A specialist maker of paving tools, which sells through dealers, needs a battery vacuum lifter for dense stone. Landscaping crews now lay steps and slabs with bars and slings, which crush fingers and chip edges. The lifter hangs from an excavator or site crane by a 2 t hook or a round sling, and one person walks beside it to steer. Crews work outdoors in rain and stone slurry, far from a socket. Dealers will sell one base unit with several suction plates, so one person must be able to change the plate without tools. Battery changes and daily cleaning must be tool-free too. Steps are often set against a wall, so nothing may stand past the stone's far long edge once it is near the ground.

| Item | Target or limit |
|---|---|
| Volume | 300 a year |
| Rated load, plate in this order | 600 kg, picked up to 50 mm off centre |
| Rated load, base unit with a larger plate | 1,200 kg |
| Narrowest stone | step 1,100 x 350 x 150 mm |
| Largest slab | 1,000 x 1,000 x 220 mm |
| Stone surface | hollows up to 3 mm |
| Stone to top of suspension point | 650 mm at most |
| Mass, complete | 60 kg at most |
| Steering hand | at least 120 mm outside the edge of a 350 mm step |
| Push or pull when steering | 300 N |
| Supply | 12 V, 93 W, 3 h of continuous suction |
| EN 13155 | grip for twice the rated load; no lasting bend at twice the rated load; 5 min hold after power fails, with a warning; second means of holding the stone; release by two deliberate actions |
| Works cost | €3,000 at most |

The designer's answer:

**What the loads come to**

600 kg is 5.9 kN and 1,200 kg is 11.8 kN. With its own weight the base unit hangs about 12.5 kN on its eye. A 600 kg slab picked 50 mm off centre adds 5.9 kN x 50 mm = 295 Nm sideways, and that moment has to pass through whatever joins plate and unit. Everything must stand twice these loads without a lasting bend.

**Gripping a 350 mm step**

The seal can be 340 mm wide at most if it is to land safely on a 350 mm step. A seal 340 x 950 mm with a 25 mm band encloses 0.25 m². At -500 mbar it pulls 12.5 kN, or 2.1 times 5.9 kN, but that is enough only for a centred stone. Picked 50 mm off centre, the stone tips about the outer edge of the pads, 140 mm from the middle. Twice the load then needs 11.8 kN x 190 / 140 / 0.25 m² = 641 mbar, and I rate the grip at that. A plate 100 mm shorter would need about 725.

A solid rubber lip would not follow 3 mm hollows. I use a 15 mm sponge lip squeezed by 5 mm, under a solid rubber channel pushed over the plate's rim. Four rubber pads stop the squeeze there. They reach out to 140 mm from the middle, and their ends are cut to the seal's curve.

The plate is 5 mm S355, stiffened by an 80 x 40 x 4 hollow beam. Beyond the beam, 206 mm of plate carries 6.5 N/mm, which makes 139 Nm and 102 MPa. A 4 mm plate would save 2.3 kg but reach 320 MPa at double load, so I keep 5 mm. Between the pads, 240 mm apart, the strongest vacuum of -800 mbar bends it to 0.08 x 240² / 8 / 4.17 = 138 MPa.

**One steel plate round the battery**

The battery weighs 4 kg. Beside the load path it would sit 88 mm off centre, 0.35 kg·m out of balance, and reach within 4 mm of the step's edge before any cover. A tube frame round it would put welded corners in the lifting path.

I choose one 10 mm S355 plate, the spine, from the crane eye down to the coupling. Reservoir and battery sit in a window in it, one above the other. The bar over the window is 42 mm deep; beside the eye it sees 6.25 kN x 54.5 mm / 2,940 mm³ = 116 MPa. The R15 root raises this to an estimated 160 MPa, so double load stays below 355 MPa. The eye opens 76 x 50 mm, and its bar is fully rounded so that a sling can be hitched straight on.

**A coupling that the load shuts**

Bolts need tools, and loose pins can be left half in. Instead, two fixed 15.9 mm pins, 220 mm apart, cross between 8 mm cheeks. A rib of S690 steel on the plate has two hooks with roofs that rise 20 degrees, so the load draws the pins home. At 1,200 kg each pin carries 5.9 kN in double shear, 15 MPa.

To uncouple, the plate slides 26 mm up that slope against its load. A latch drops behind a block on the beam to bar the way. Its nose is an arc about its pivot, so a push from the plate cannot lift it, and a spring helps it fall. The hooks run on behind their pins and lean on the cheeks, which takes the off-centre moment.

**Vacuum that outlasts the battery**

A solenoid valve could drop the stone when power fails. I use a hand-turned three-way valve: its knob is pulled 6 mm, then the lever turns 90 degrees.

The reservoir is a 200 x 120 x 4 hollow section, 3.9 litres. At -800 mbar its wide wall sees 0.5 x 0.08 x (192/4)² = 92 MPa. The space under the plate is about 2.7 litres, so opening the valve with -750 mbar in store gives about -440 mbar at once; 600 kg needs -235. A non-return valve keeps the pumps from leaking it back.

Two 46 W diaphragm pumps start at -750 and stop at -800 mbar. Their motors run at 3,000 rpm and 0.1 Nm, with no gearing. They sit on the side away from the handle and help to balance it. Lamps and a sounder start when the plate is weaker than -700 mbar. Their circuit is fed ahead of the main switch and has a 9 V backup cell for flasher and sounder.

**A chain under the stone**

Grade 80 chain, 7 mm, carries 1.5 t a leg. It runs from an anchor on the spine, under the stone, to a hook and back to a slotted catch that takes any link. Spare chain lies unloaded in a compartment.

**Steering from outside the stone**

A handle on the plate would have to be bought with every plate, so it clamps to the tubular guard of the base unit. The bow is 28 x 2.5 tube, 457 mm from pivot to grip, pinned at 56 or 34 degrees. 300 N makes 137 Nm; two 8 mm lock pins at 32 mm radius take 2.1 kN each, 43 MPa in shear. Each leg is weakest at the end of its arm, where it is slotted: 150 N x 357 mm / 727 mm³ = 74 MPa. With the pins out, washers under lock nuts must hold roughly 6 Nm of handle weight; the nuts are set for that at assembly.

**Making 300 a year for €3,000**

Castings would need patterns for every plate size. Most of the frame and the plate's rib are laser-cut, beam and reservoir are sawn stock, and these are welded. This asks for flat profiles, slots that locate parts and 10 mm vents, because frame and plate are hot-dip galvanised afterwards.

The shell is 1.5 mm pre-galvanised sheet, folded and screwed. The two flaps are thermoformed ASA with 3 degrees of draft: an injection tool at perhaps €60,000 would add €67 to each lifter over three years. Each flap needs about 1.1 Nm to stay open and its two friction hinges give 3.6 Nm.

Battery, pumps, valve, switches, gauge, filter, hinges and chain are catalogue parts that a dealer can replace.

**Leads and hoses**

The battery feeds the board through a 30 A fuse on its pole, a 50 A plug just behind the right flap and 4 mm² wire. The hood's leads end in one plug; with this and the gauge's tube pulled and the sealant round the eye cut, the unscrewed hood lifts off. Air runs through 13 mm hose from plate to valve, filter and reservoir. Signal leads keep clear of the room under the filter bowl.

**Building and servicing it**

The cheeks are welded to the spine before the reservoir, which would overhang their seams. After galvanising come load pins, partitions, pumps and control box. Front and rear walls slide in from the ends, then hoses, filter and hood. Battery, flaps, handle and plate follow.

Battery and filter come out through the right flap without tools. The handle must first be unpinned and lowered, which I accept as the price of a handle on the operator's side.

**Check against the brief**

- Volume, 300 a year: met by choice of process; no piece needs a costly tool.
- 600 kg: grip met on paper at -641 mbar, 2.7 times when centred. Picked 50 mm off centre, the seal lifts at 16.0 kN x 140 / 190 = 11.8 kN, 2.0 times; to be tested. With pads that end 104 mm from the middle and -500 mbar it would lift at 12.5 kN x 104 / (104 + 50) = 8.4 kN, only 1.4 times. Centred, the hooks see an estimated 140 MPa, and picked 50 mm off centre an estimated 240 MPa. Double load makes that 2 x 240 = 480 MPa, which would bend S355 for good; the rib of S690 stands it on paper, but its welds must be checked for cracks after galvanising, before the proof test. The beam's 4 mm wall under the rib takes the same moment; that is still to be worked out, and the wall thickened if it would bend.
- 1,200 kg: pins met on paper. The eye's root keeps only about 10% to yield at double load, and the cheek weld sees an estimated 160 MPa with a tilted load; both are to be tested. With a load 50 mm off centre, the line of pull passes 19 mm beside the spine's limbs just above the reservoir: 11.8 kN x 19 mm / 900 mm³ = 249 MPa. Double load would bend them, so larger plates are marked for 30 mm off centre at most: 2 x (11.8 kN x 11.4 mm / 900 mm³ + 11.8 kN / 540 mm²) = 343 MPa. That leaves only 3% to yield, and a thinner stone takes some or all of it: unless the proof test leaves the limbs straight, they must be widened or the mark lowered.
- 350 mm step, far edge clear: met only if centred within 5 mm. The seal clips are let 3 mm into the channel's rubber; outside it they would reach 173 mm from the middle and leave only 2 mm. The chain must be unhooked first.
- Largest slab: 2.8 m of chain against about 2.7 m needed; to be tested. In granite it weighs 0.22 m³ x 2,700 kg/m³ = 594 kg, just within 600; in basalt of 3,000 kg/m³ it would be 660 and need a larger plate.
- Hollows of 3 mm: 2 mm of squeeze remains; to be tested.
- Height: met, 562 mm gripped, 567 mm with the lip free.
- Mass: **missed**. I budgeted 58.5 kg; the pieces add up to an estimated 62 kg, and with an AGM battery it would be 67. The suction plate alone is 11.4 kg. Would the buyer accept the 2 kg too much? If not, the shell has to be worked out in aluminium, with the hinges' seats and the floor under the chain; the model doesn't have that.
- Hand clearance: met, 150 mm high and 274 mm low.
- 300 N: bow and lock pins met on paper; the guard's ends, which carry the clamps, are to be tested.
- Supply: 12 V met, and 93 W met by the two pumps; relay and flashing lamps add up to 10 W in an alarm. Three hours are met on paper by a 30 Ah LiFePO4 battery: 30 Ah x 12.8 V / 93 W = 4.1 h. A 26 Ah AGM battery would be cheaper, but at this rate it gives only about 20 Ah, some 2.5 h if both pumps run without a pause. The battery is ordered with a cut-out that passes 60 A for 3 s, since both pumps draw 32 A when they start at once, and a charger for LiFePO4 comes in the box.
- Five-minute hold: from -750 to -641 mbar, the 6.6 litres allow 0.14 l/min of leakage, but only 0.08 if power fails at -700, where the alarm has just stopped; to be tested, and so is whether the pumps can pull to -800 mbar. The warning is met: it starts at -700 mbar, 59 before the grip's limit, where -550 would come too late. Two-action release is met at the valve. The drain cock and the hose's quick coupling can also let the vacuum go, and plain ones would do so in one action. So the cock's knob turns its spindle only while it is pushed in, and the coupling's sleeve must be turned before it can be drawn back.
- Second holding: provided, strength to be tested; a chain left slack lets the stone drop before it catches. The operator must pull it tight, as a sign beside the catch says, and the test must drop the stone with the most slack that the catch can leave.
- Tool-free plate, battery and filter: met. One person can handle this plate, about 18 kg with beam and seal, but must set it down first, since it drops off the pins at the end of its slide. A spare battery is sold with its own fuse, leads and plug, since these are screwed to the poles.
- Rain and slurry: not shown. The steel is zinc-coated and the board's box has a gasket, but the shell is open at the chain's outlet and the floor slots. A spray test must show whether pumps and switches need covers.
- Cost: not costed. Laser-cut plate, stock sections, formed flaps and catalogue parts serve it.

The 2 t sling carries 1,600 kg when choked. A 1 t sling would carry 800 kg, enough for this plate only, and dealers sell larger ones.

Next:

1. Work out the beam's wall under the rib, test the pumps at -800 mbar and the grip off centre, check the rib's welds, then proof-test the lifter and drop-test the chain.
2. Settle the mass with the buyer, then cost the lifter. Its release waits for all this and for the other tests named above.

design.py (build123d, millimetres) builds the pieces and their assembly, and ends with product, the parts list, where each made piece names the folder of its shop programs. Its other words: bodies: what moves as one, the first standing still; joins: how the copies of a body hold; joints: a tree, each at 0 in the pose drawn; after: joints that move first; holds_by: the pair that keeps a setting, or hand, or load; stops: copies that meet at the end of a range; springs: their two ends; cables: drawn only; order: each copy with the way it comes from, and how far; show: about six seconds of the product at work; stands: false if it is held, hung or bolted down; mounted: what a wall, door or bench holds; comes_out: pulls right out; slack: loose by nature, but captive; flexes: a piece that bends as the hinge; carries: the load of its use; yearly: how many are made in a year; spec: the ratings, loads, sizes and flows of such a product; turn: leaves its place by turning; drives: what moves each axis; tools: tool points with their payload; unit: two parts of one bought reducer or screw. Part 1 of 3:

FILE: design.py
"""Battery vacuum lifter for stone: 1,200 kg base unit with guide handle, safety chain and the 950 x 340 plate (600 kg).

X runs across the plate toward the handle, Y along the plate. Heights are measured from the stone's top face.
"""
import math

from build123d import *


X, Y, Z = Vector(1, 0, 0), Vector(0, 1, 0), Vector(0, 0, 1)
SIDES = (-1, 1)
CUT = Mode.SUBTRACT
CLEAR = {3: 3.4, 4: 4.5, 5: 5.5, 6: 6.6, 8: 9}  # ISO 273 clearance holes
G12, G12_PITCH, G14, G14_PITCH = 20.955, 1.814, 13.157, 1.337  # ISO 228 pipe threads G1/2 and G1/4
LOCK_WASHER = {4: (7, 4.3, 0.5), 5: (9, 5.3, 0.6)}  # ribbed conical washers, pressed flat under the heads of short screws: outside, bore, thickness
STUB = 9  # threaded stub of every fitting
LEAD_IN = 1  # chamfer on the ends of pins

# Step, suction plate and seal
STEP_W, STEP_L, STEP_H = 350, 1100, 150
SEAL_W, SEAL_L, SEAL_END_R, SEAL_CORNER_R, SEAL_BAND = 340, 950, 230, 80, 25
LIP_H, SQUEEZE, CHANNEL_H = 15, 5, 13.5
CHANNEL_Z = LIP_H - SQUEEZE
PLATE_Z, PLATE_T, PLATE_INSET, CHANNEL_GRIP = 14, 5, 7, 1.1
PLATE_TOP = PLATE_Z + PLATE_T
PAD_GAP, PAD_L, PAD_T, PAD_X, PAD_Y = 5, 356, 15, 100, 238  # from PAD_X outward, to a small gap before the seal: an off-centre stone tips about their outer edge
BEAM_W, BEAM_H, BEAM_L, BEAM_WALL, BEAM_R = 80, 40, 480, 4, 8
BEAM_TOP = PLATE_TOP + BEAM_H
BEAM_VENT_D, BEAM_VENT_Y = 10, 220  # the zinc runs in and out here
CLIP_X, CLIP_Y, CLIP_W, CLIP_T, CLIP_TAIL, CLIP_DROP = 121, 262, 30, 3, 24, 15
CLIP_Z = PLATE_TOP + 4
PORT_X, PORT_Y = 85, 40  # the elbow clears the beam while it is screwed in

# Quick-change coupling
PIN_D, PIN_Y, PIN_Z, PIN_PLAY, PIN_END = 16, 110, 92, 0.1, 3.5
PIN_GROOVE_D, PIN_GROOVE_W = 12, 1.35  # for DIN 6799 size 12
RIB_T, RIB_TOP, SEAT_LIP, SEAT_SLOPE, UNHOOK = 8, 118, 14, 20, 26
HOOK_BACKS = (105, 122), (22, 70)  # each hook's length behind its pin, at the top and at the foot: a tilted load bends it sideways
UNHOOK_WAY = Y.rotate(Axis.X, SEAT_SLOPE)  # the plate comes off only by rising against its load
CHEEK_T, CHEEK_Y, CHEEK_Z0, CHEEK_Z1, CHEEK_BEVEL, BEVEL_ANGLE = 8, 138, 69, 144, 5, 30
WELD_BEVEL = 6  # 45 degrees, for the seam that joins a cheek to the spine
CHEEK_WINDOW, CHEEK_WINDOW_L, CHEEK_WINDOW_H = (42, 98), 80, 22  # the front hook leans on the cheek above it
LATCH_Y, LATCH_Z, LATCH_T, LATCH_R, LATCH_LIFT, LATCH_BORE, LATCH_TAIL = 45, 90, 8, 80, 16, 12, 120
SHOULDER_L, SHIM_T, BUSH_L, BUSH_FLANGE, END_PLAY = 12, 2.5, 9, 1, 0.2
SPRING_D, SPRING_WIRE, SPRING_COILS, SPRING_FREE = 14, 1.2, 7, 44  # 12 N fitted, 28 N with the latch lifted
DOWEL_D, DOWEL_HOLE, DOWEL_R, DOWEL_ANGLE = 8, 7.97, 22, 172
BLOCK_W, BLOCK_L, BLOCK_H, BLOCK_X = 15, 25, 12, 23
BLOCK_FACE = LATCH_Y - LATCH_R - 0.5

# Load frame and guard
SPINE_T, SPINE_Z0, SPINE_Z1, LIMB_Y, WINDOW_TOP = 10, 128, 478, 128, 436
FACE = SPINE_T / 2
CHEEK_FACE = FACE + CHEEK_T
LATCH_X = CHEEK_FACE + SHIM_T + END_PLAY + BUSH_FLANGE + LATCH_T / 2
EYE_Z, EYE_R, EYE_HOLE_R, EYE_SILL = 502, 60, 38, 490
EYE_ROOT_R, EYE_SLOT = 15, 138  # the eye's root on the top bar, and the hood's slot that clears it
EYE_RUN_OUT = 3  # radius at the ends of the bar's rounded edges
FOOT_L, FOOT_W, FOOT_T, FOOT_Y, FOOT_TOP = 166, 30, 10, 288, 61
GUARD_D, GUARD_WALL, GUARD_X, GUARD_Y, GUARD_Z, GUARD_R = 22, 2, 137, 281, 127, 40
VENT_D, GUARD_VENT_Y, VENT_TILT = 10, 55, 30  # the zinc runs in and out here; tilted so that the drill passes the other leg
GUARD_VENTS = [(Vector(s * GUARD_X, GUARD_VENT_Y, 0), (-s * X).rotate(Axis.Y, VENT_TILT)) for s in SIDES]  # on the tube's axis, and the way out
SADDLE_L, SADDLE_W, SADDLE_T = 180, 20, 6
SADDLE_Z = GUARD_Z - GUARD_D / 2 - SADDLE_T
STRUT_Y0, STRUT_Y1, STRUT_T = -10, 32, 6
STRUT_L = GUARD_X - GUARD_D / 2 - CHEEK_FACE
SPRING_L = GUARD_Z - STRUT_T / 2 - LATCH_Z
LINK_SLOT, PARKING_X, PARKING_Y = 8.5, (35, 62, 89), 18  # slots that take one link
LUG_T, LUG_ROOT, LUG_REACH, LUG_R, LUG_HOLE = 10, 44, 22, 19, 16  # chain anchors
FRONT_LUG, REAR_LUG = Vector(FACE, -115, 326), Vector(-FACE, 152, 150)
FAIRLEAD, FAIRLEAD_D, FAIRLEAD_L = Vector(92, -226, 302), 16, 22
CATCH, CATCH_W, CATCH_T, CATCH_Z0, CATCH_Z1, CHAIN_ARM_LAP = Vector(92, -200, 322), 60, 8, 288, 338, 24

# Reservoir and battery
TANK_L, TANK_W, TANK_H, TANK_WALL, TANK_R, TANK_Z0 = 182, 200, 120, 4, 8, 178
WINDOW_PLAY, WINDOW_R, WINDOW_RELIEF = 2, 5, 1.5  # EN 10219: the tube may be 1.6 wider, with corners from R6.4 and sides that bulge by 1
TANK_TOP, TANK_Z, TANK_FACE = TANK_Z0 + TANK_H, TANK_Z0 + TANK_H / 2, TANK_L / 2 + TANK_WALL
CAP_PORT_Z, DRAIN_X, DRAIN_Y, TANK_INLET_Z = 208, 74, -25, 268
SOCKET_COLLAR = 6
SMALL_SOCKET = dict(thread=G14, spigot=20, collar=24, height=SOCKET_COLLAR, depth=TANK_WALL)  # flush inside, so that the reservoir drains dry
LARGE_SOCKET = dict(thread=G12, spigot=25, collar=32, height=8, depth=4)
BATTERY_X, BATTERY_Y, BATTERY_H, POLE_X, POLE_Y = 166, 175, 125, 68, 70
TRAY_T, TRAY_H, BATTERY_PAD, FUSE_L, LOOP_Z = 2, 55, 14, 54, 75
BATTERY_Z = TANK_TOP + TRAY_T
BATTERY_TOP = BATTERY_Z + BATTERY_H

# Shell
SHELL_X, SHELL_Y, FLOOR_Z, SEAM_Z, ROOF_Z, ROOF_R = 110, 230, 173, 335, 482, 17
SHELL_T, SHELL_FLANGE, SEAM_GAP = 1.5, 21, 0.6
SHELL_BEND = 2 * SHELL_T
FLOOR_TOP, CEILING = FLOOR_Z + SHELL_T, ROOF_Z - SHELL_T
OUTLET_X, OUTLET_Z = 79, 293  # its sill lies behind the chain
STRAP_L, STRAP_W, STRAP_T, STRAP_PITCH, STRAP_INSET, STRAP_Z = 86, 14, 4, 70, 13, 320
PARTITION_T, PARTITION_Y0, PARTITION_Y1, PARTITION_FLANGE_Y, PARTITION_FLANGE = 5, 106, 218, (150, 202), 36
PARTITION_SCREWS = [(116, z) for z in (205, 290, 420)]
SHELL_SCREW_X, SHELL_SCREW_Y = -30, (162, 190)
BIN_X0, BIN_X1, BIN_Y, BIN_TOP, BIN_FOOT = -1, 93, -129, 285, 24  # chain compartment
BIN_SCREWS = [(x, BIN_Y + 13) for x in (24, 60)]
SIGN_X, SIGN_Z, SIGN_L, SIGN_H, SIGN_T = 40, 314, 60, 30, 0.5  # beside the chain's outlet

# Flaps
FLAP_L, FLAP_H, FLAP_DEPTH, FLAP_Z, FLAP_CORNER_R, FLAP_EDGE_R = 464, 306, 38, 331, 22, 17
FLAP_WALL, FLAP_DRAFT, FORM_PLAY = 3, 3, 0.2  # FORM_PLAY allows for the formed sheet at rim and hinges
HINGE_X, HINGE_Y, HINGE_Z, HINGE_L, HINGE_D, LEAF_T, FLAP_OPEN = 115, 140, 492, 40, 12, 4, 110
HINGE_PITCH, ROOF_LEAF_HOLE, FLAP_LEAF_HOLE, CLINCH_HOLE = 24, 20, 11, 5.4
HINGE_OVER_FLAP = (HINGE_Z - FLAP_Z - FLAP_H / 2) * math.cos(math.radians(FLAP_DRAFT)) + (HINGE_X - SHELL_X) * math.sin(math.radians(FLAP_DRAFT))
LOCK_Z, LOCK_D, LOCK_GRIP, CAM_T, CAM_REACH, KEEPER_T, KEEPER_Y = 286, 19, 22, 3, 25, 4, -5
GASKET_T, GASKET_SQUEEZE = 2, 0.5  # under the lock's head
FLAP_FACE = SHELL_X + FLAP_DEPTH
LOCK_FACE = FLAP_FACE + GASKET_T - GASKET_SQUEEZE

# Lamps and controls
LAMP_X, LAMP_Z, LAMP_W, LAMP_L, LAMP_BASE, LAMP_PITCH, LAMP_LEAD = 86, 402, 42, 114, 4, 103, 38
LENS_W, LENS_L, LED_PITCH = 34, 94, 13
PANEL_X, PANEL_HOLE, PANEL_DEPTH, POST_PITCH, POST_L = 28, 22.3, 24, 12, 6  # IEC 60947 holes in the rear wall, above the valve's lever
PANEL_Z = CHARGE_Z, DISPLAY_Z, SWITCH_Z = [362 + 40 * k for k in range(3)]
GAUGE_X, GAUGE_Z, GAUGE_D = -58, 425, 63
SOUNDER_X, SOUNDER_Y = 84, 140  # in the floor, mouth down
PLUG_Y, PLUG_Z, PLUG_T, PLUG_POLES, PLUG_SCREWS, PLUG_PAD = 22, 238, 16, 16, (10, 28), 10
BOX_L, BOX_W, BOX_H, BOX_WALL, BOX_Y, BOX_Z, LID_H = 130, 94, 53, 2.5, -175, 405, 4
BOX_SCREW_PITCH, LID_SCREWS, ENTRY_L, ENTRY_W = 70, (119, 83), 94, 16
ENTRY_H = BOX_H - ENTRY_W / 2
BOARD_L, BOARD_W, BOARD_T, BOARD_H, BOARD_HOLES = 106, 78, 1.6, 9, (96, 68)
HEADER_X, HEADER_Y, HOOD_HEADER = (35, 18, 4, -7, -15, -23, -31, -39), -20, (-24, 30)  # J1 to J8, and J9
PEG_X, PEG_Y = 6.2, 3.2  # pegs of the pumps' Mega-Fit headers
CELL_X, CELL_L, CELL_W, CELL_T, CELL_POLES, HOLDER_FLOOR, HOLDER_SCREWS = -42, 48.5, 26.5, 17.5, 12.7, 4, (-14, 14)  # IEC 6LR61

# Air circuit
PUMP_Y, PUMP_Z, PUMP_FOOT, PUMP_FOOT_T, PUMP_PORT, PUMP_HEAD, MOUNT_H = 168, 245, 38, 3, 68, 74, 15
PUMP_X = -(FACE + PARTITION_T + MOUNT_H + PUMP_FOOT)
PUMP_FEET = [(y, z) for y in (-37, 37) for z in (-48, 88)]
SUCTION_X = PUMP_X - PUMP_PORT
CHECK_L, TEE_AXIS = 22, 8
ELBOW_AXIS, ELBOW_W, BARB_L, HOSE_D, HOSE_BORE, PUMP_HOSE_D, PUMP_HOSE_BORE = 14, 24, 24, 19, 13, 13, 8
LINE_X, FILTER_Z, FILTER_W, FILTER_HEAD = 70, 410, 54, 30
RISER_Y = TANK_W / 2 + LARGE_SOCKET["height"] + ELBOW_AXIS
FILTER_Y = RISER_Y + ELBOW_AXIS + FILTER_W / 2
FILTER_TOP, FILTER_SCREW_PITCH = FILTER_Z + FILTER_HEAD / 2, 34
BRACKET_T, BRACKET_W, BRACKET_SCREW_PITCH, BRACKET_SCREW_Z = 3, 40, 20, 447
VALVE_W, VALVE_Z, VALVE_NECK, LEVER_L, LEVER_T, LEVER_OFF = 44, 290, 22, 55, 6, 10
VALVE_X, VALVE_Y = LINE_X - ELBOW_AXIS - VALVE_W / 2, 2 * FILTER_Y - RISER_Y
VALVE_BACK = SHELL_Y - SHELL_T - VALVE_Y
STEM_D, STEM_FLATS, PLUNGER_THREAD, PLUNGER_PIN, PLUNGER_STROKE = 10, 8, 12, 6, 6
MANIFOLD_W, MANIFOLD_L, MANIFOLD_BORE, MANIFOLD_THREAD, HEX_H = 40, 48, 19, 13, 7
MANIFOLD_Z = VALVE_Z - VALVE_W / 2 - HEX_H - MANIFOLD_L / 2
GROMMET_HOLE = 30
SENSOR_R, SENSOR_D, SENSOR_L, SENSOR_OUT, MAGNET_D, MAGNET_T, MAGNET_HOLE = 32, 8, 32, 7, 6, 3, 6.1

# Guide handle
HANDLE_D, HANDLE_WALL, HANDLE_R, HANDLE_REACH, HANDLE_ANGLE, HANDLE_START = 28, 2.5, 56, 457, 56, 50
PIVOT_X, PIVOT_D, PIVOT_HOLE, PIVOT_L, PIVOT_THREAD = 84, 10, 10.2, 68, 20
OUTER_T, INNER_T, ARM_T, ARM_W, FRICTION_T = 5, 8, 8, 26, 2
ARM_LAP, ARM_SLOT = 50, 8.4
BOW_VENT_D, BOW_VENT_X = 8, 280  # lets the air out as the zinc runs in at the open ends
FLAG_T, FLAG_R, FLAG_DROP = 5, 15, 20
BRACKET_FACE = GUARD_Y + GUARD_D / 2 + OUTER_T
INNER_FACE = GUARD_Y - GUARD_D / 2 - INNER_T
HANDLE_Y = INNER_FACE - FRICTION_T - ARM_T / 2
CLAMP_SCREWS, STOP_R, STOP_ANGLE = [(-50, 17), (-50, -23)], 24, 135  # from the pivot
SPACER_D, SPACER_BORE = 12, 8.5  # they take the screws' force and lock the plates on the guard
LOCK_PIN_R, LOCK_PIN_ANGLE, LOCK_PIN_D, LOCK_PIN_HOLE = 32, 231, 8, 8.2
LOWER = 22  # second position, for steering a raised load

# Safety chain
WIRE_D, LINK_PITCH, LINK_W = 7, 22, 23.5  # grade 80, 1.5 t a leg
COUPLER_W, COUPLER_WIRE, COUPLER_DIP, ANCHOR_L = 30, 8, 25, 41
HOOK_BITE, HOOK_HEADING, HOOK_SLOT, HOOK_REACH, HOOK_EYE_R, COUPLER_PITCH = Vector(189, 10, 43), 50, 35, 38, 10.5, 36
COIL_R = 34  # the spare chain in its compartment
BELLY_H = 22.5  # height of the twisted links under the stone
HANG = STEP_H + SQUEEZE + BELLY_H  # the stone's top face above the lowest link


# ---------------------------------------------------------------- features

def polar(radius, angle):
    return radius * math.cos(math.radians(angle)), radius * math.sin(math.radians(angle))


def seat(origin, z_dir=Z, x_dir=None):
    """The place of a copy whose own Z points along z_dir."""
    return Plane(origin, x_dir or (Y if abs(z_dir.X) > 0.9 else X), z_dir).location


def rod(d, start, end, mode=Mode.ADD):
    """A round boss, or with CUT a bore, between two points."""
    way = Vector(end) - Vector(start)
    with BuildSketch(Plane(start, z_dir=way)) as circle:
        Circle(d / 2)
    extrude(circle.sketch, way.length, mode=mode)


def disc(d, z0, z1, mode=Mode.ADD):
    rod(d, (0, 0, z0), (0, 0, z1), mode)


def hexagon(flats, z0, z1, mode=Mode.ADD):
    with BuildSketch(Plane.XY.offset(z0)) as section:
        RegularPolygon(flats / 2, 6, major_radius=False)
    extrude(section.sketch, z1 - z0, mode=mode)


def slab(length, width, z0, z1, radius=0, centre=(0, 0), mode=Mode.ADD):
    with BuildSketch(Plane((*centre, z0))) as section:
        RectangleRounded(length, width, radius) if radius else Rectangle(length, width)
    extrude(section.sketch, z1 - z0, mode=mode)


def outline(*corners):
    """A face through corners (x, y) or (x, y, radius)."""
    area = sum(a[0] * b[1] - a[1] * b[0] for a, b in zip(corners, corners[1:] + corners[:1]))
    with BuildSketch() as face:
        Polygon(*[c[:2] for c in (corners if area > 0 else corners[::-1])], align=None)
        for x, y, radius in (c for c in corners if len(c) == 3):
            fillet(face.vertices().sort_by_distance((x, y, 0))[0], radius)
    return face.sketch


def turned(*corners, mode=Mode.ADD):
    """A profile of (radius, z) revolved about Z."""
    revolve(Plane.XZ * outline(*corners), Axis.Z, mode=mode)


def circles(d, *centres, mode=Mode.ADD):
    with Locations(*centres):
        Circle(d / 2, mode=mode)


def holes(d, *centres):
    circles(d, *centres, mode=CUT)


def arc_slot(radius, start, swing, pin, play=0.6):
    """A slot about the origin whose ends stop a pin after exactly this swing."""
    spare = math.degrees(play / 2 / radius)
    SlotArc(Edge.make_circle(radius, start_angle=start + spare, end_angle=start + swing - spare), pin + play, mode=CUT)


def flange(start, end, out, up, t, leg, r=None):
    """A square fold along the sheet's inner edge from start to end; leg is its outside length, r its inside radius."""
    r, along = r or t, Vector(end) - Vector(start)
    with BuildSketch(Plane(start, out, out.cross(up))) as section:
        with Locations((0, r)):
            Circle(r + t)
            Circle(r, mode=CUT)
            Rectangle(r + t, r + t, align=(Align.MIN, Align.MAX), mode=Mode.INTERSECT)
        with Locations((r, r)):
            Rectangle(t, leg - r - t, align=Align.MIN)
    extrude(section.sketch, along.length, dir=along.normalized())


def tube(path, d, bore):
    with BuildSketch(Plane(path @ 0, z_dir=path % 0)) as section:
        Circle(d / 2)
        if bore:
            Circle(bore / 2, mode=CUT)
    sweep(section.sketch, path)


# ---------------------------------------------------------------- load frame

def spine_blank():
    """One plate from the crane eye to the coupling and the parking legs; the battery and the reservoir sit in its window."""
    toe, heel = GUARD_Y + GUARD_D / 2, GUARD_Y - GUARD_D / 2
    half = [(158, SPINE_Z0, 15), (236, CHEEK_Z0, 15), (heel, CHEEK_Z0, 3), (heel + 6, FOOT_TOP), (toe, FOOT_TOP), (toe, SADDLE_Z), (heel, SADDLE_Z, 0.8),
            (heel, 138, 4), (200, 138, 15), (200, FLOOR_Z, 4), (LIMB_Y, FLOOR_Z), (LIMB_Y, 445, 15), (95, SPINE_Z1, 15), (EYE_R, SPINE_Z1, EYE_ROOT_R), (EYE_R, EYE_Z)]
    with BuildPart() as part:
        with BuildSketch():
            add(outline(*half, *[(-c[0], *c[1:]) for c in half[::-1]]))
            with Locations((0, EYE_Z)):
                Circle(EYE_R)
            with Locations((0, (TANK_Z0 + WINDOW_TOP) / 2)):
                RectangleRounded(TANK_W + WINDOW_PLAY, WINDOW_TOP - TANK_Z0, WINDOW_R, mode=CUT)
            with Locations((0, TANK_Z + 5)):
                RectangleRounded(TANK_W + WINDOW_PLAY + 2 * WINDOW_RELIEF, TANK_H / 2, WINDOW_R, mode=CUT)
            holes(6, *[(s * y, z) for s in SIDES for y, z in PARTITION_SCREWS])
        extrude(amount=SPINE_T)
        with BuildSketch() as eye:  # takes a 2 t hook or round sling
            with Locations((0, EYE_Z)):
                Circle(EYE_HOLE_R)
            with Locations((0, EYE_SILL)):
                Rectangle(2 * EYE_R, EYE_R, align=(Align.CENTER, Align.MAX), mode=CUT)
            fillet(eye.vertices().group_by(Axis.Y)[0], 8)
        extrude(amount=SPINE_T, mode=CUT)
    return part.part


def make_spine():
    """The eye's bar is fully rounded, R5, so that a round sling may be hitched straight onto it."""
    with BuildPart() as part:
        add(spine_blank())
        with Locations((0, EYE_Z, FACE)):
            Box(3 * EYE_R, 2 * EYE_R, SPINE_T, align=(Align.CENTER, Align.MIN, Align.CENTER), mode=CUT)
        for x in (s * r for s in SIDES for r in (EYE_HOLE_R - EYE_RUN_OUT, EYE_R + EYE_RUN_OUT)):
            with BuildSketch(Plane((x, EYE_Z, FACE), Y, X)):
                Rectangle(EYE_RUN_OUT + FACE, SPINE_T, align=(Align.MIN, Align.CENTER))
                holes(SPINE_T, (EYE_RUN_OUT + FACE, 0))
            revolve(axis=Axis((x, EYE_Z, 0), Z), mode=CUT)
        with BuildSketch(Plane.XZ.offset(-EYE_Z)), Locations(((EYE_R + EYE_HOLE_R) / 2, FACE)):
            SlotOverall(EYE_R - EYE_HOLE_R, SPINE_T)
        revolve(axis=Axis((0, EYE_Z, 0), Z), revolution_arc=180)
    return part.part


DOWEL_AT = (LATCH_Y + polar(DOWEL_R, DOWEL_ANGLE)[0], LATCH_Z + polar(DOWEL_R, DOWEL_ANGLE)[1])


def cheek_blank():
    """Seen from the rib."""
    with BuildPart() as part:
        with BuildSketch():
            with Locations((0, (CHEEK_Z0 + CHEEK_Z1) / 2)):
                RectangleRounded(2 * CHEEK_Y, CHEEK_Z1 - CHEEK_Z0, 5)
            with Locations(CHEEK_WINDOW):
                RectangleRounded(CHEEK_WINDOW_L, CHEEK_WINDOW_H, 10, mode=CUT)
            holes(PIN_D, (-PIN_Y, PIN_Z), (PIN_Y, PIN_Z))
            holes(8, (-LATCH_Y, LATCH_Z))
            holes(DOWEL_HOLE, (-DOWEL_AT[0], DOWEL_AT[1]))
        extrude(amount=CHEEK_T)
    return part.part


def make_cheek():
    """The bevel on its lower edge leads the rib in from 6 mm aside. The one on its upper edge takes the weld, which a tilted load pries open."""
    rise = CHEEK_BEVEL / math.tan(math.radians(BEVEL_ANGLE))
    with BuildPart() as part:
        add(cheek_blank())
        extrude(Plane.YZ * outline((CHEEK_Z0, CHEEK_T - CHEEK_BEVEL), (CHEEK_Z0 + rise, CHEEK_T), (CHEEK_Z0, CHEEK_T)), CHEEK_Y, both=True, mode=CUT)
        extrude(Plane.YZ * outline((CHEEK_Z1, CHEEK_T - WELD_BEVEL), (CHEEK_Z1 - WELD_BEVEL, CHEEK_T), (CHEEK_Z1, CHEEK_T)), CHEEK_Y, both=True, mode=CUT)
    return part.part


def make_foot():
    with BuildPart() as part:
        Box(FOOT_L, FOOT_W, FOOT_T)
    return part.part


def make_guard_half():
    with BuildPart() as part:
        with BuildLine() as path:
            FilletPolyline((-GUARD_X, 0), (-GUARD_X, GUARD_Y), (GUARD_X, GUARD_Y), (GUARD_X, 0), radius=GUARD_R)
        tube(path.wire(), GUARD_D, GUARD_D - 2 * GUARD_WALL)
        rod(PIVOT_HOLE, (PIVOT_X, GUARD_Y - GUARD_D, 0), (PIVOT_X, GUARD_Y + GUARD_D, 0), CUT)
        for centre, out in GUARD_VENTS:
            rod(VENT_D, centre, centre + out * GUARD_D, CUT)
    return part.part


def make_guard_saddle():
    """Welded under the guard's end, where the handle and the safety chain bear on it."""
    with BuildPart() as part:
        Box(SADDLE_L, SADDLE_W, SADDLE_T)
    return part.part


def make_guard_strut():
    """Origin on the cheek. Between lifts the unhooked chain is hung in its slots, in short bights that lie on the plate."""
    with BuildPart() as part:
        with BuildSketch():
            add(outline((0, STRUT_Y0), (STRUT_L, STRUT_Y0), (STRUT_L, STRUT_Y1), (0, STRUT_Y1)))
            for x in PARKING_X:
                SlotCenterPoint((x, STRUT_Y1), (x, PARKING_Y - LINK_W / 2 + WIRE_D / 2), LINK_SLOT, mode=CUT)
                holes(2 * WIRE_D, (x, PARKING_Y))  # the link above nests here
            holes(6, (LATCH_X - CHEEK_FACE, 0))
        extrude(amount=STRUT_T)
    return part.part


def make_chain_lug():
    with BuildPart() as part:
        with BuildSketch():
            add(outline((0, -LUG_ROOT / 2), (LUG_REACH, -LUG_R), (LUG_REACH, LUG_R), (0, LUG_ROOT / 2)))
            with Locations((LUG_REACH, 0)):
                Circle(LUG_R)
            holes(LUG_HOLE, (LUG_REACH, 0))
        extrude(amount=LUG_T)
    return part.part


def make_chain_arm():
    """Carries the catch and the fairlead. It laps the reservoir's cap, which takes a falling stone's pull in its own plane."""
    (_, tip, z), root, top = FAIRLEAD, CHAIN_ARM_LAP - TANK_W / 2, CATCH.Z - LINK_W / 2 - 1.25
    with BuildPart() as part:
        with BuildSketch():
            add(outline((root, TANK_Z0 + 12, 5), (root, TANK_TOP - 8, 5), (-TANK_W / 2, TANK_TOP - 8, 10), (CATCH.Y + 30, top, 10), (tip + 14, top, 4), (tip, z), (tip, z - 32, 8),
                        (-TANK_W / 2, TANK_Z0 + 12, 10)))
            add(outline((-108, 222, 8), (-108, 270, 8), (-186, 274, 8)), mode=CUT)
            with Locations((CATCH.Y, CATCH_Z0)):
                Rectangle(CATCH_T + 0.4, CATCH_Z1 - CATCH_Z0, align=(Align.CENTER, Align.MIN), mode=CUT)
            holes(FAIRLEAD_D + 0.2, (tip, z))
        extrude(amount=CATCH_T)
    return part.part


def make_chain_catch():
    """Any upright link drops into its slot, and the next bears on its back: the spare chain stays unloaded in the compartment."""
    with BuildPart() as part:
        half = [(CATCH_W / 2, CATCH_Z0, 4), (CATCH_W / 2, CATCH_Z1, 12), (LINK_SLOT / 2, CATCH_Z1, 5), (LINK_SLOT / 2, CATCH.Z - LINK_W / 2 - 0.25, 4)]
        extrude(outline(*half, *[(-c[0], *c[1:]) for c in half[::-1]]), CATCH_T)
    return part.part


def make_fairlead():
    with BuildPart() as part:
        Cylinder(FAIRLEAD_D / 2, FAIRLEAD_L)
    return part.part


def make_reservoir_tube():
    """Hollow section 200 x 120 x 4: four litres between its caps."""
    with BuildPart() as part:
        with BuildSketch(Plane.YZ):
            RectangleRounded(TANK_W, TANK_H, TANK_R)
            RectangleRounded(TANK_W - 2 * TANK_WALL, TANK_H - 2 * TANK_WALL, TANK_R - TANK_WALL, mode=CUT)
        extrude(amount=TANK_L / 2, both=True)
        rod(SMALL_SOCKET["spigot"], (DRAIN_X, DRAIN_Y, 0), (DRAIN_X, DRAIN_Y, -TANK_H), CUT)
        rod(LARGE_SOCKET["spigot"], (LINE_X, 0, TANK_INLET_Z - TANK_Z), (LINE_X, TANK_W, TANK_INLET_Z - TANK_Z), CUT)
    return part.part


def make_reservoir_cap():
    with BuildPart() as part:
        with BuildSketch():
            RectangleRounded(TANK_W - TANK_WALL, TANK_H - TANK_WALL, TANK_R - TANK_WALL / 2)
            holes(SMALL_SOCKET["spigot"], (0, CAP_PORT_Z - TANK_Z))
        extrude(amount=TANK_WALL)
    return part.part


SPIGOT_PLAY, EDGE = 0.2, 0.5


def weld_socket(thread, spigot, collar, height, depth):
    r = (spigot - SPIGOT_PLAY) / 2
    with BuildPart() as part:
        turned((thread / 2, -depth), (r - EDGE, -depth), (r, EDGE - depth), (r, 0), (collar / 2, 0), (collar / 2, height), (thread / 2, height))
    return part.part


def make_small_socket():
    return weld_socket(**SMALL_SOCKET)


def make_large_socket():
    return weld_socket(**LARGE_SOCKET)


def make_flap_keeper():
    """The lock's cam turns down behind its nose; origin on the reservoir's cap, level with the lock."""
    nose, bar = LOCK_FACE - LOCK_GRIP - TANK_FACE + 0.3, CAM_REACH + 2
    with BuildPart() as part:
        extrude(outline((0, 10), (14, bar, 3), (nose, bar), (nose, 17), (nose + 2, 14), (nose + 8, 14, 2), (nose + 8, bar + 9, 4), (0, bar + 9)), KEEPER_T)
    return part.part


def make_socket_pad():
    """Holds the battery's socket on the reservoir's cap, right behind the flap and clear for a hand."""
    with BuildPart() as part:
        with BuildSketch():
            with Locations((sum(PLUG_SCREWS) / 2, 0)):
                RectangleRounded(40, 20, 4)
            holes(4, *[(x, 0) for x in PLUG_SCREWS])
        extrude(amount=PLUG_PAD)
    return part.part


def make_battery_tray():
    back, front, side = -BATTERY_X / 2, BATTERY_X / 2 - 3, BATTERY_Y / 2
    with BuildPart() as part:
        extrude(outline((back, 6 - side), (back + 6, 6 - side, 2), (back + 6, -side), (front, -side), (front, side), (back + 6, side), (back + 6, side - 6, 2), (back, side - 6)), TRAY_T)
        slab(BATTERY_X - 40, BATTERY_Y - 40, 0, TRAY_T, 15, mode=CUT)
        for s in SIDES:
            flange((back + 6, s * side, TRAY_T), (front, s * side, TRAY_T), s * Y, Z, TRAY_T, TRAY_H)
        flange((back, 6 - side, TRAY_T), (back, side - 6, TRAY_T), -X, Z, TRAY_T, TRAY_H)
    return part.part


def make_battery_pad():
    """Foam under the spine's top beam, which the battery presses in by 1 mm."""
    with BuildPart() as part:
        slab(80, BATTERY_PAD, 0, SPINE_T, 4)
    return part.part


PIN_GRIP = FACE + CHEEK_T + 0.8
PIN_HALF = PIN_GRIP + PIN_GROOVE_W + PIN_END


def make_load_pin():
    with BuildPart() as part:
        Cylinder((PIN_D - PIN_PLAY) / 2, 2 * PIN_HALF)
        chamfer(part.edges().filter_by(GeomType.CIRCLE), LEAD_IN)
        for s in SIDES:
            turned((PIN_GROOVE_D / 2, s * PIN_GRIP), (PIN_D, s * PIN_GRIP), (PIN_D, s * (PIN_GRIP + PIN_GROOVE_W)), (PIN_GROOVE_D / 2, s * (PIN_GRIP + PIN_GROOVE_W)), mode=CUT)
    return part.part


def make_latch():
    """Falls behind the plate's block, helped by the spring on its tongue. Its nose is an arc about the pivot, so a push of the plate cannot lift it."""
    throat, tip, x = polar(LATCH_R, 184), polar(LATCH_R, 201), -LATCH_Y
    spring_seat = [(x + 12, 15, 2), (x + 9, 0, 1), (x + 3.5, 0), (x + 3.5, 7, 3), (x - 3.5, 7, 3), (x - 3.5, 0), (x - 9, 0, 1), (x - 14, 10, 4)]
    with BuildPart() as part:
        with BuildSketch():
            add(outline((15, 15, 14), *spring_seat, (-LATCH_TAIL, 10, 6), (-LATCH_TAIL, throat[1], 6), throat, tip, (-8, -14, 20), (15, -14, 14)))
            with BuildLine():
                RadiusArc(throat, tip, -LATCH_R)
                Line(tip, throat)
            make_face()
            holes(LATCH_BORE, (0, 0))
            arc_slot(DOWEL_R, DOWEL_ANGLE, LATCH_LIFT, DOWEL_D)
        extrude(amount=LATCH_T)
    return part.part


def make_latch_spring():
    return sleeve(SPRING_D, SPRING_D - 2 * SPRING_WIRE, SPRING_L)


# ---------------------------------------------------------------- shell

def partition_taps(end):
    """M5 holes (y, z) for the pump mounts, and for the control box in front or the filter bracket behind."""
    mounts = [(end * PUMP_Y + y, PUMP_Z + z) for y, z in PUMP_FEET]
    if end < 0:
        return mounts + [(BOX_Y, BOX_Z + s * BOX_SCREW_PITCH / 2) for s in SIDES]
    return mounts + [(FILTER_Y + s * BRACKET_SCREW_PITCH / 2, BRACKET_SCREW_Z) for s in SIDES]


def partition(end):
    t, face = PARTITION_T, -FACE - PARTITION_T
    low, high = FLOOR_TOP + 2 * t, CEILING - 2 * t
    y0, y1 = PARTITION_FLANGE_Y
    web = [(y0, low), (y1, low), (y1, low + 4, 3), (PARTITION_Y1, low + 4, 4), (PARTITION_Y1, 460, 8), (y1, 460, 4), (y1, high), (y0, high), (y0, 458, 4),
           (LIMB_Y + 8, 458, 6), (LIMB_Y + 8, 433, 6), (PARTITION_Y0, 433, 4), (PARTITION_Y0, low + 4, 4), (y0, low + 4, 3)]
    with BuildPart() as part:
        with BuildSketch(Plane.YZ.offset(face)):
            add(outline(*[(end * c[0], *c[1:]) for c in web]))
            holes(CLEAR[6], *[(end * y, z) for y, z in PARTITION_SCREWS])
            holes(5, *partition_taps(end))
            with Locations((end * PUMP_Y, PUMP_Z + 20)):
                RectangleRounded(60, 110, 15, mode=CUT)
            with Locations((end * PUMP_Y, BOX_Z if end < 0 else 392)):
                RectangleRounded(66, 50 if end < 0 else 86, 15, mode=CUT)
        extrude(amount=t)
        for z, out in ((low, -Z), (high, Z)):
            flange((face, end * y0, z), (face, end * y1, z), out, -X, t, PARTITION_FLANGE)
        for y in SHELL_SCREW_Y:
            rod(5, (SHELL_SCREW_X, end * y, FLOOR_Z), (SHELL_SCREW_X, end * y, ROOF_Z), CUT)
    return part.part


def make_front_partition():
    return partition(-1)


def make_rear_partition():
    return partition(1)


def lower_wall(end):
    """Half of the floor and the end wall up to the seam, with flanges on which the flaps close."""
    t, x, relief = SHELL_T, SHELL_X - SHELL_BEND, 3
    y0, y1, wall, top = end * SEAM_GAP / 2, end * (SHELL_Y - SHELL_BEND), end * (SHELL_Y - SHELL_T), SEAM_Z - SEAM_GAP
    with BuildPart() as part:
        with BuildSketch(Plane.XY.offset(FLOOR_Z)):
            notched = [(x, y0), (x, y1 - end * SHELL_FLANGE), (x - relief, y1 - end * SHELL_FLANGE), (x - relief, y1)]
            add(outline(*notched, *[(-u, v) for u, v in notched[::-1]]))
            RectangleRounded(SPINE_T + 2, 2 * LIMB_Y + 4, 2, mode=CUT)
            holes(CLEAR[5], *[(SHELL_SCREW_X, end * y) for y in SHELL_SCREW_Y])
            with Locations((-75, end * PUMP_Y)), GridLocations(0, 14, 1, 4):
                SlotOverall(36, 5, mode=CUT)  # pump exhaust and cooling air
        extrude(amount=t)
        flange((relief - x, y1, FLOOR_TOP), (x - relief, y1, FLOOR_TOP), end * Y, Z, t, top - FLOOR_Z)
        slab(2 * x, t, FLOOR_Z + SHELL_BEND + 1, top, centre=(0, wall + end * t / 2))
        for s in SIDES:
            flange((s * x, y0, FLOOR_TOP), (s * x, y1 - end * SHELL_FLANGE, FLOOR_TOP), s * X, Z, t, SHELL_FLANGE)
            flange((s * x, wall, FLOOR_Z + SHELL_BEND + 1), (s * x, wall, top), s * X, -end * Y, t, SHELL_FLANGE)
        for y, z in ((STRAP_PITCH / 2, FLOOR_Z + STRAP_INSET), (SHELL_Y - STRAP_INSET, STRAP_Z - STRAP_PITCH / 2)):
            rod(CLEAR[4], (-SHELL_X, end * y, z), (SHELL_X, end * y, z), CUT)
    return part.part


def make_front_wall():
    with BuildPart() as part:
        add(lower_wall(-1))
        with Locations((OUTLET_X, -SHELL_Y, OUTLET_Z)):
            Box(SHELL_X, SHELL_FLANGE, SEAM_Z - OUTLET_Z, align=Align.MIN, mode=CUT)  # chain outlet
        with BuildSketch(Plane.XY.offset(FLOOR_Z)):
            SlotCenterPoint((DRAIN_X, 0), (DRAIN_X, DRAIN_Y), SMALL_SOCKET["collar"] + 10)
            circles(CLEAR[5], *BIN_SCREWS)
            circles(8, *[(x, -200) for x, _ in BIN_SCREWS])  # drains of the chain compartment
        extrude(amount=SHELL_T, mode=CUT)
    return part.part


def make_rear_wall():
    with BuildPart() as part:
        add(lower_wall(1))
        rod(GROMMET_HOLE, (VALVE_X, VALVE_Y, FLOOR_Z), (VALVE_X, VALVE_Y, FLOOR_TOP), CUT)
        rod(PANEL_HOLE, (SOUNDER_X, SOUNDER_Y, FLOOR_Z), (SOUNDER_X, SOUNDER_Y, FLOOR_TOP), CUT)
        with BuildSketch(Plane.XZ.offset(-SHELL_Y)):
            circles(PANEL_HOLE, (VALVE_X, VALVE_Z))
            circles(SENSOR_D + 0.4, (VALVE_X, VALVE_Z + SENSOR_R))
            circles(PLUNGER_PIN + 1, (VALVE_X, VALVE_Z - LEVER_L), (VALVE_X - LEVER_L, VALVE_Z))  # grip and release detents
        extrude(amount=SHELL_T, mode=CUT)
    return part.part


def make_hood():
    t, x, y = SHELL_T, SHELL_X - SHELL_BEND, SHELL_Y - ROOF_R
    with BuildPart() as part:
        with BuildSketch(Plane.XY.offset(CEILING)):
            Rectangle(2 * x, 2 * y)
            RectangleRounded(SPINE_T + 1.5, EYE_SLOT, 1, mode=CUT)  # the bead of sealant round the eye is left out
            holes(CLEAR[5], *[(SHELL_SCREW_X, end * v) for end in SIDES for v in SHELL_SCREW_Y])
            with GridLocations(2 * (HINGE_X - ROOF_LEAF_HOLE), 2 * HINGE_Y, 2, 2):
                holes(CLINCH_HOLE, (0, -HINGE_PITCH / 2), (0, HINGE_PITCH / 2))
        extrude(amount=t)
        for s in SIDES:
            flange((-x, s * y, CEILING), (x, s * y, CEILING), s * Y, -Z, t, ROOF_Z - SEAM_Z, ROOF_R - t)
            flange((s * x, 22 - y, CEILING), (s * x, y - 22, CEILING), s * X, -Z, t, SHELL_FLANGE)
            for end in SIDES:
                flange((s * x, end * (SHELL_Y - t), SEAM_Z), (s * x, end * (SHELL_Y - t), ROOF_Z - ROOF_R - 4), s * X, -end * Y, t, SHELL_FLANGE)
        with BuildSketch(Plane.YZ):
            circles(CLEAR[4], *[(end * (SHELL_Y - STRAP_INSET), STRAP_Z + STRAP_PITCH / 2) for end in SIDES])
        extrude(amount=SHELL_X, both=True, mode=CUT)
        with BuildSketch(Plane.XZ):
            circles(CLEAR[3], *[(LAMP_X, LAMP_Z + s * LAMP_PITCH / 2) for s in SIDES])
            circles(9, (LAMP_X, LAMP_Z - LAMP_LEAD))
        extrude(amount=SHELL_Y, both=True, mode=CUT)
        with BuildSketch(Plane.XZ.offset(-SHELL_Y)):
            circles(PANEL_HOLE, *[(PANEL_X, z) for z in PANEL_Z])
            circles(GAUGE_D + 1, (GAUGE_X, GAUGE_Z))
        extrude(amount=t, mode=CUT)
    return part.part


def make_splice_strap():
    with BuildPart() as part:
        with BuildSketch():
            RectangleRounded(STRAP_L, STRAP_W, 3)
            holes(4, (-STRAP_PITCH / 2, 0), (STRAP_PITCH / 2, 0))
        extrude(amount=STRAP_T)
    return part.part


def make_chain_box():
    t, x0, x1, low = SHELL_T, BIN_X0 + SHELL_BEND, BIN_X1 - SHELL_BEND, FLOOR_TOP + SHELL_BEND
    with BuildPart() as part:
        with BuildSketch(Plane.XZ.offset(-BIN_Y)):
            add(outline((x0 + 4, low), (x1 - 4, low), (x1 - 4, low + 2, 1), (x1, low + 2), (x1, BIN_TOP), (x0, BIN_TOP), (x0, low + 2), (x0 + 4, low + 2, 1)))
        extrude(amount=t)
        for x, out in ((x0, -X), (x1, X)):
            flange((x, BIN_Y - t, low + 2), (x, BIN_Y - t, BIN_TOP), out, -Y, t, SHELL_Y + BIN_Y - 6)
        flange((x0 + 4, BIN_Y, low), (x1 - 4, BIN_Y, low), -Z, Y, t, BIN_FOOT)
        for x, y in BIN_SCREWS:
            rod(CLEAR[5], (x, y, FLOOR_Z), (x, y, low), CUT)
    return part.part


def make_chain_sign():
    """Tells the operator to pull the chain tight: a slack one lets the stone drop before it catches."""
    with BuildPart() as part:
        slab(SIGN_L, SIGN_H, 0, SIGN_T, 3)
    return part.part


def make_filter_bracket():
    """Origin on the middle of the filter's head."""
    t, root = BRACKET_T, -FACE - LINE_X
    with BuildPart() as part:
        with BuildSketch():
            add(outline((root + 2 * t, -BRACKET_W / 2), (FILTER_W / 2, -BRACKET_W / 2, 6), (FILTER_W / 2, BRACKET_W / 2, 6), (root + 2 * t, BRACKET_W / 2)))
            holes(CLEAR[5], (-FILTER_SCREW_PITCH / 2, 0), (FILTER_SCREW_PITCH / 2, 0))
        extrude(amount=t)
        flange((root + 2 * t, -BRACKET_W / 2, t), (root + 2 * t, BRACKET_W / 2, t), -X, Z, t, 32)
        with BuildSketch(Plane.YZ.offset(root)):
            circles(CLEAR[5], *[(s * BRACKET_SCREW_PITCH / 2, BRACKET_SCREW_Z - FILTER_TOP) for s in SIDES])
        extrude(amount=t, mode=CUT)
    return part.part


def flap_form(inset, below=0):
    """The flap's drafted pan as a solid, inset from its outer skin and carried on below its rim."""
    draft = math.radians(FLAP_DRAFT)
    less = inset / math.cos(draft) - below * math.tan(draft)
    with BuildPart() as part:
        with BuildSketch(Plane.XY.offset(-below)):
            RectangleRounded(FLAP_L - 2 * less, FLAP_H - 2 * less, FLAP_CORNER_R - less)
        extrude(amount=FLAP_DEPTH - inset + below, taper=FLAP_DRAFT)
        fillet(part.faces().sort_by(Axis.Z)[-1].edges(), FLAP_EDGE_R - inset)
    return part.part


FLAP_TOP_NORMAL = Y.rotate(Axis.X, FLAP_DRAFT)
FLAP_HINGE_HOLES = [Vector(end * HINGE_Y + s * HINGE_PITCH / 2, HINGE_Z - FLAP_Z, HINGE_X - SHELL_X) + Vector(0, -HINGE_OVER_FLAP, FLAP_LEAF_HOLE).rotate(Axis.X, FLAP_DRAFT)
                    for end in SIDES for s in SIDES]
LOCK_HOLE = LOCK_D + 0.5


def make_flap():
    with BuildPart() as part:
        add(flap_form(0, below=-FORM_PLAY))
        add(flap_form(FLAP_WALL), mode=CUT)
        for centre in FLAP_HINGE_HOLES:
            rod(CLEAR[4], centre + FLAP_TOP_NORMAL, centre - FLAP_TOP_NORMAL * 2 * FLAP_WALL, CUT)
        rod(LOCK_HOLE, (0, LOCK_Z - FLAP_Z, 0), (0, LOCK_Z - FLAP_Z, FLAP_DEPTH + 1), CUT)
    return part.part


def make_hinge_plate():
    """Tapped backing for a hinge, inside the flap."""
    with BuildPart() as part:
        with BuildSketch():
            RectangleRounded(11, HINGE_L + 30, 3)
            holes(4, (0, -HINGE_PITCH / 2), (0, HINGE_PITCH / 2))
        extrude(amount=STRAP_T)
    return part.part


# ---------------------------------------------------------------- valve gear and board

def make_manifold():
    """G1/2 from end to end, with G1/4 ports for the warning switch and the gauge."""
    with BuildPart() as part:
        Box(MANIFOLD_W, MANIFOLD_W, MANIFOLD_L)
        disc(MANIFOLD_BORE, -MANIFOLD_L, MANIFOLD_L, CUT)
        for s in SIDES:
            disc(G12, s * MANIFOLD_L / 2, s * (MANIFOLD_L / 2 - MANIFOLD_THREAD), CUT)
        for way in (X, -Y):
            rod(G14, (0, 0, 0), way * MANIFOLD_W, CUT)
    return part.part


def stem_section(play=0):
    with BuildSketch() as section:
        Circle((STEM_D + play) / 2)
        Rectangle(2 * STEM_D, STEM_FLATS + play, mode=Mode.INTERSECT)
    return section.sketch


def make_valve_lever():
    """At release the magnet in its short arm stands over the valve sensor, which silences the alarm."""
    with BuildPart() as part:
        with BuildSketch():
            SlotCenterPoint((LEVER_L / 2, 0), (LEVER_L, 0), 24)
            SlotCenterPoint((0, SENSOR_R / 2), (0, SENSOR_R), 16)
            add(stem_section(0.2), mode=CUT)
            holes(PLUNGER_THREAD, (LEVER_L, 0))
            holes(MAGNET_HOLE, (0, SENSOR_R))
        extrude(amount=LEVER_T)
    return part.part


def make_control_board():
    with BuildPart() as part:
        with BuildSketch():
            Rectangle(BOARD_L, BOARD_W)
            with GridLocations(*BOARD_HOLES, 2, 2):
                Circle(1.6, mode=CUT)
            holes(3, *[(x + s * PEG_X, HEADER_Y - PEG_Y) for x in HEADER_X[:2] for s in SIDES])
        extrude(amount=BOARD_T)
    return part.part


# ---------------------------------------------------------------- guide handle

def make_handle_bow():
    """Origin on the pivot axis, legs along X. Each leg is slotted for its arm and welded to it along four seams."""
    with BuildPart() as part:
        with BuildLine() as path:
            FilletPolyline((HANDLE_START, -HANDLE_Y), (HANDLE_REACH, -HANDLE_Y), (HANDLE_REACH, HANDLE_Y), (HANDLE_START, HANDLE_Y), radius=HANDLE_R)
        tube(path.wire(), HANDLE_D, HANDLE_D - 2 * HANDLE_WALL)
        with BuildSketch():
            for y in (-HANDLE_Y, HANDLE_Y):
                SlotCenterPoint((HANDLE_START, y), (HANDLE_START + ARM_LAP, y), ARM_SLOT)
                circles(BOW_VENT_D, (BOW_VENT_X, y))
        extrude(amount=HANDLE_D, both=True, mode=CUT)
    return part.part


LOCK_PIN_AT, STOP_SCREW = polar(LOCK_PIN_R, LOCK_PIN_ANGLE), polar(STOP_R, STOP_ANGLE)
INDEX_HOLES = [LOCK_PIN_AT, polar(LOCK_PIN_R, LOCK_PIN_ANGLE + LOWER)]


def make_handle_arm():
    """A tongue for the tube, and a tail that is pinned in the high or the low position."""
    with BuildPart() as part:
        with BuildSketch():
            with Locations(Rot(0, 0, HANDLE_ANGLE)):
                add(outline((HANDLE_START + ARM_LAP, -ARM_W / 2, 1), (HANDLE_START + ARM_LAP, ARM_W / 2, 1), (26, ARM_W / 2, 10), (15, 37, 12), (-20, 37, 20), (-44, 8, 20),
                            (-44, -23, 12), (-10, -23, 30), (10, -ARM_W / 2, 30)))
            holes(PIVOT_HOLE, (0, 0))
            holes(LOCK_PIN_HOLE, *INDEX_HOLES)
            arc_slot(STOP_R, STOP_ANGLE, LOWER, 8)
        extrude(amount=ARM_T)
    return part.part


def clamp_plate(t, screw_hole):
    with BuildPart() as part:
        with BuildSketch():
            add(outline((-63, -41, 5), (-40, -36, 20), (-12, -43, 7), (13, -10, 12), (13, 27, 12), (-63, 27, 6)))
            holes(PIVOT_HOLE, (0, 0))
            holes(LOCK_PIN_HOLE, LOCK_PIN_AT)
            holes(screw_hole, *CLAMP_SCREWS, STOP_SCREW)
        extrude(amount=t)
    return part.part


def make_outer_clamp_plate():
    with BuildPart() as part:
        add(clamp_plate(OUTER_T, CLEAR[8]))
        rod(4, (0, -FLAG_DROP, 0), (0, -FLAG_DROP, OUTER_T), CUT)
    return part.part


def make_inner_clamp_plate():
    return clamp_plate(INNER_T, 8)


def make_pivot_pin():
    with BuildPart() as part:
        disc(PIVOT_D, 0, PIVOT_L)
        chamfer(part.edges().sort_by(Axis.Z)[-1], LEAD_IN)
    return part.part


def make_pivot_flag():
    """The teardrop head that keeps the pivot pin from turning."""
    tip_r = 6
    slope = math.degrees(math.asin((FLAG_R - tip_r) / FLAG_DROP))
    (x0, y0), (x1, y1) = polar(FLAG_R, -slope), polar(tip_r, -slope)
    with BuildPart() as part:
        with BuildSketch():
            with BuildLine():
                ThreePointArc((x0, y0), (0, FLAG_R), (-x0, y0))
                Line((-x0, y0), (-x1, y1 - FLAG_DROP))
                ThreePointArc((-x1, y1 - FLAG_DROP), (0, -FLAG_DROP - tip_r), (x1, y1 - FLAG_DROP))
                Line((x1, y1 - FLAG_DROP), (x0, y0))
            make_face()
            holes(PIVOT_HOLE, (0, 0))
            holes(CLEAR[4], (0, -FLAG_DROP))
        extrude(amount=FLAG_T)
    return part.part


# ---------------------------------------------------------------- suction plate

def plate_outline(inset):
    """Straight sides and bowed ends, inset from the seal's outer edge."""
    x, r, centre = SEAL_W / 2 - inset, SEAL_END_R - inset, SEAL_L / 2 - SEAL_END_R
    y = centre + math.sqrt(r * r - x * x)
    with BuildSketch() as face:
        with BuildLine():
            for s in SIDES:
                Line((s * x, -s * y), (s * x, s * y))
                ThreePointArc((s * x, s * y), (0, s * (centre + r)), (-s * x, s * y))
        make_face()
        fillet(face.vertices(), SEAL_CORNER_R - inset)
    return face.sketch


def make_suction_plate():
    with BuildPart() as part:
        with BuildSketch():
            add(plate_outline(PLATE_INSET))
            holes(LARGE_SOCKET["spigot"], (PORT_X, PORT_Y))
        extrude(amount=PLATE_T)
    return part.part

def make_plate_beam():
    with BuildPart() as part:
        with BuildSketch(Plane.XZ):
            RectangleRounded(BEAM_W, BEAM_H, BEAM_R)
            RectangleRounded(BEAM_W - 2 * BEAM_WALL, BEAM_H - 2 * BEAM_WALL, BEAM_R - BEAM_WALL, mode=CUT)
        extrude(amount=BEAM_L / 2, both=True)
        for s in SIDES:
            rod(BEAM_VENT_D, (0, s * BEAM_VENT_Y, 0), (-BEAM_W, s * BEAM_VENT_Y, 0), CUT)
    return part.part


def make_beam_cap():
    with BuildPart() as part:
        slab(BEAM_W - 2, BEAM_H - 2, 0, BEAM_WALL, BEAM_R - 1)
    return part.part


def make_plate_rib():
    """Two hooked seats for the load pins. Each roof rises into a pocket, so that the load draws the pin home and keeps it there."""
    r, (_, shift, drop), (cos, sin) = (PIN_D - PIN_PLAY) / 2, UNHOOK_WAY * UNHOOK, polar(1, SEAT_SLOPE)
    floor, horn, valley = PIN_Z - drop - r - 0.2, PIN_Z + 10, BEAM_TOP + 12
    corners = []
    for y, (top, foot) in zip((-PIN_Y, PIN_Y), HOOK_BACKS):
        wall = y - shift - r
        corners += [(wall - 22, valley, 6), (wall - 14, horn, 4), (wall - 4, horn, 2), (wall, PIN_Z + 2), (wall, floor, 7.5), (y + r, floor, 7.5),
                    (y + r, PIN_Z + (r + r * sin) / cos, 7.5), (y - SEAT_LIP, PIN_Z + (r - SEAT_LIP * sin) / cos, 1.5), (y - SEAT_LIP, RIB_TOP, 10),
                    (y + top, RIB_TOP, 15), (y + foot, valley, 6)]
    with BuildPart() as part:
        extrude(outline((corners[0][0], BEAM_TOP), *corners, (corners[-1][0], BEAM_TOP)), RIB_T)
    return part.part


def make_latch_block():
    with BuildPart() as part:
        Box(BLOCK_W, BLOCK_L, BLOCK_H)
    return part.part


def make_seal_clip():
    """Origin under the wing nut."""
    edge = SEAL_W / 2 - CLIP_X - 2 * CLIP_T  # flush with the seal's side
    with BuildPart() as part:
        with BuildSketch():
            add(outline((-CLIP_TAIL, -CLIP_W / 2, 4), (edge, -CLIP_W / 2), (edge, CLIP_W / 2), (-CLIP_TAIL, CLIP_W / 2, 4)))
            SlotCenterPoint((-5, 0), (0, 0), CLEAR[8], mode=CUT)
        extrude(amount=CLIP_T)
        flange((edge, -CLIP_W / 2, 0), (edge, CLIP_W / 2, 0), X, -Z, CLIP_T, CLIP_DROP)
    return part.part


def make_seal_lip():
    """Drawn at its free height; the stone presses it in by a third."""
    with BuildPart() as part:
        extrude(plate_outline(0.5), LIP_H)
        extrude(plate_outline(SEAL_BAND), LIP_H, mode=CUT)
    return part.part


def make_support_pad():
    """Origin in the plate's middle. Runs out to the seal and follows its curve, so that the vacuum cannot bow the plate's ends.
    Turned over, it fits the next corner. Drawn at its free height; it gives 1 mm."""
    with BuildPart() as part:
        with BuildSketch():
            add(plate_outline(SEAL_BAND + PAD_GAP))
            with Locations((PAD_X, PAD_Y)):
                Rectangle(SEAL_W, PAD_L, align=(Align.MIN, Align.CENTER), mode=Mode.INTERSECT)
        extrude(amount=PAD_T / 2, both=True)
    return part.part


# ---------------------------------------------------------------- bought: load, sling, chain and seal channel

def make_step():
    with BuildPart() as part:
        slab(STEP_W, STEP_L, -STEP_H, 0)
        chamfer(part.edges(), 2)
    return part.part


def make_seal_channel():
    with BuildPart() as part:
        extrude(plate_outline(0), CHANNEL_H)
        extrude(plate_outline(SEAL_BAND), CHANNEL_H, mode=CUT)
        fillet(part.edges().group_by(Axis.Z)[-1], 3)
        extrude(Pos(0, 0, PLATE_Z - CHANNEL_Z + CHANNEL_GRIP) * plate_outline(PLATE_INSET), PLATE_T - 2 * CHANNEL_GRIP, mode=CUT)
        side, top = SEAL_W / 2, CHANNEL_H + 0.5
        for s in SIDES:
            for end in SIDES:  # notches that take the clips
                notch = outline((s * (side - CLIP_T), -1), (s * (side + 1), -1), (s * (side + 1), top), (s * (side - 2 * CLIP_T - 0.5), top), (s * (side - CLIP_T), CHANNEL_H - CLIP_T))
                extrude(Plane.XZ.offset(-end * CLIP_Y) * notch, CLIP_W / 2 + 0.5, both=True, mode=CUT)
    return part.part


HITCH_H = 180


def sling(keep):
    """A round sling, choked round the eye's bar; origin where the bar bears on it."""
    with BuildPart() as part:
        with BuildSketch(Plane.XZ):
            add(outline((-21, -16, 19), (21, -16, 19), (21, 26, 30), (11, 58), (-11, 58), (-21, 26, 30)))
            with Locations((0, 12)):
                RectangleRounded(16, 27, 5, mode=CUT)
        extrude(amount=14, both=True)
        fillet([e for f in part.faces().filter_by(Axis.Y) for e in f.edges() if e.center().Z < 57], 5)
        with Locations(Pos(0, 0, 38) * Rot(0, -14, 0)):
            Torus(16, 8)
        with BuildPart() as fall:
            with BuildSketch(Plane.XZ):
                add(outline((-12, 44), (12, 44), (12, 210, 200), (25, 410, 22), (-25, 410, 22), (-12, 210, 200)))
                add(outline((-1, 240, 0.9), (1, 240, 0.9), (10, 396, 8), (-10, 396, 8)), mode=CUT)
            extrude(amount=10, both=True)
            fillet([e for f in fall.faces().filter_by(Axis.Y) for e in f.edges() if e.center().Z > 45], 5)
        split(bisect_by=Plane.XY.offset(HITCH_H), keep=keep)
    return part.part


def make_sling():
    return sling(Keep.TOP)


def make_sling_hitch():
    return sling(Keep.BOTTOM)


def ring_link(pitch, width, wire):
    """An oval link along X, in the XY plane."""
    r, straight = (width - wire) / 2, pitch + 2 * wire - width
    with BuildPart() as part:
        for s in SIDES:
            with BuildSketch(Plane((s * straight / 2, -s * r, 0), z_dir=s * X)):
                Circle(wire / 2)
            revolve(axis=Axis((s * straight / 2, 0, 0), Z), revolution_arc=180)
            rod(wire, (-straight / 2, s * r, 0), (straight / 2, s * r, 0))
    return part.part
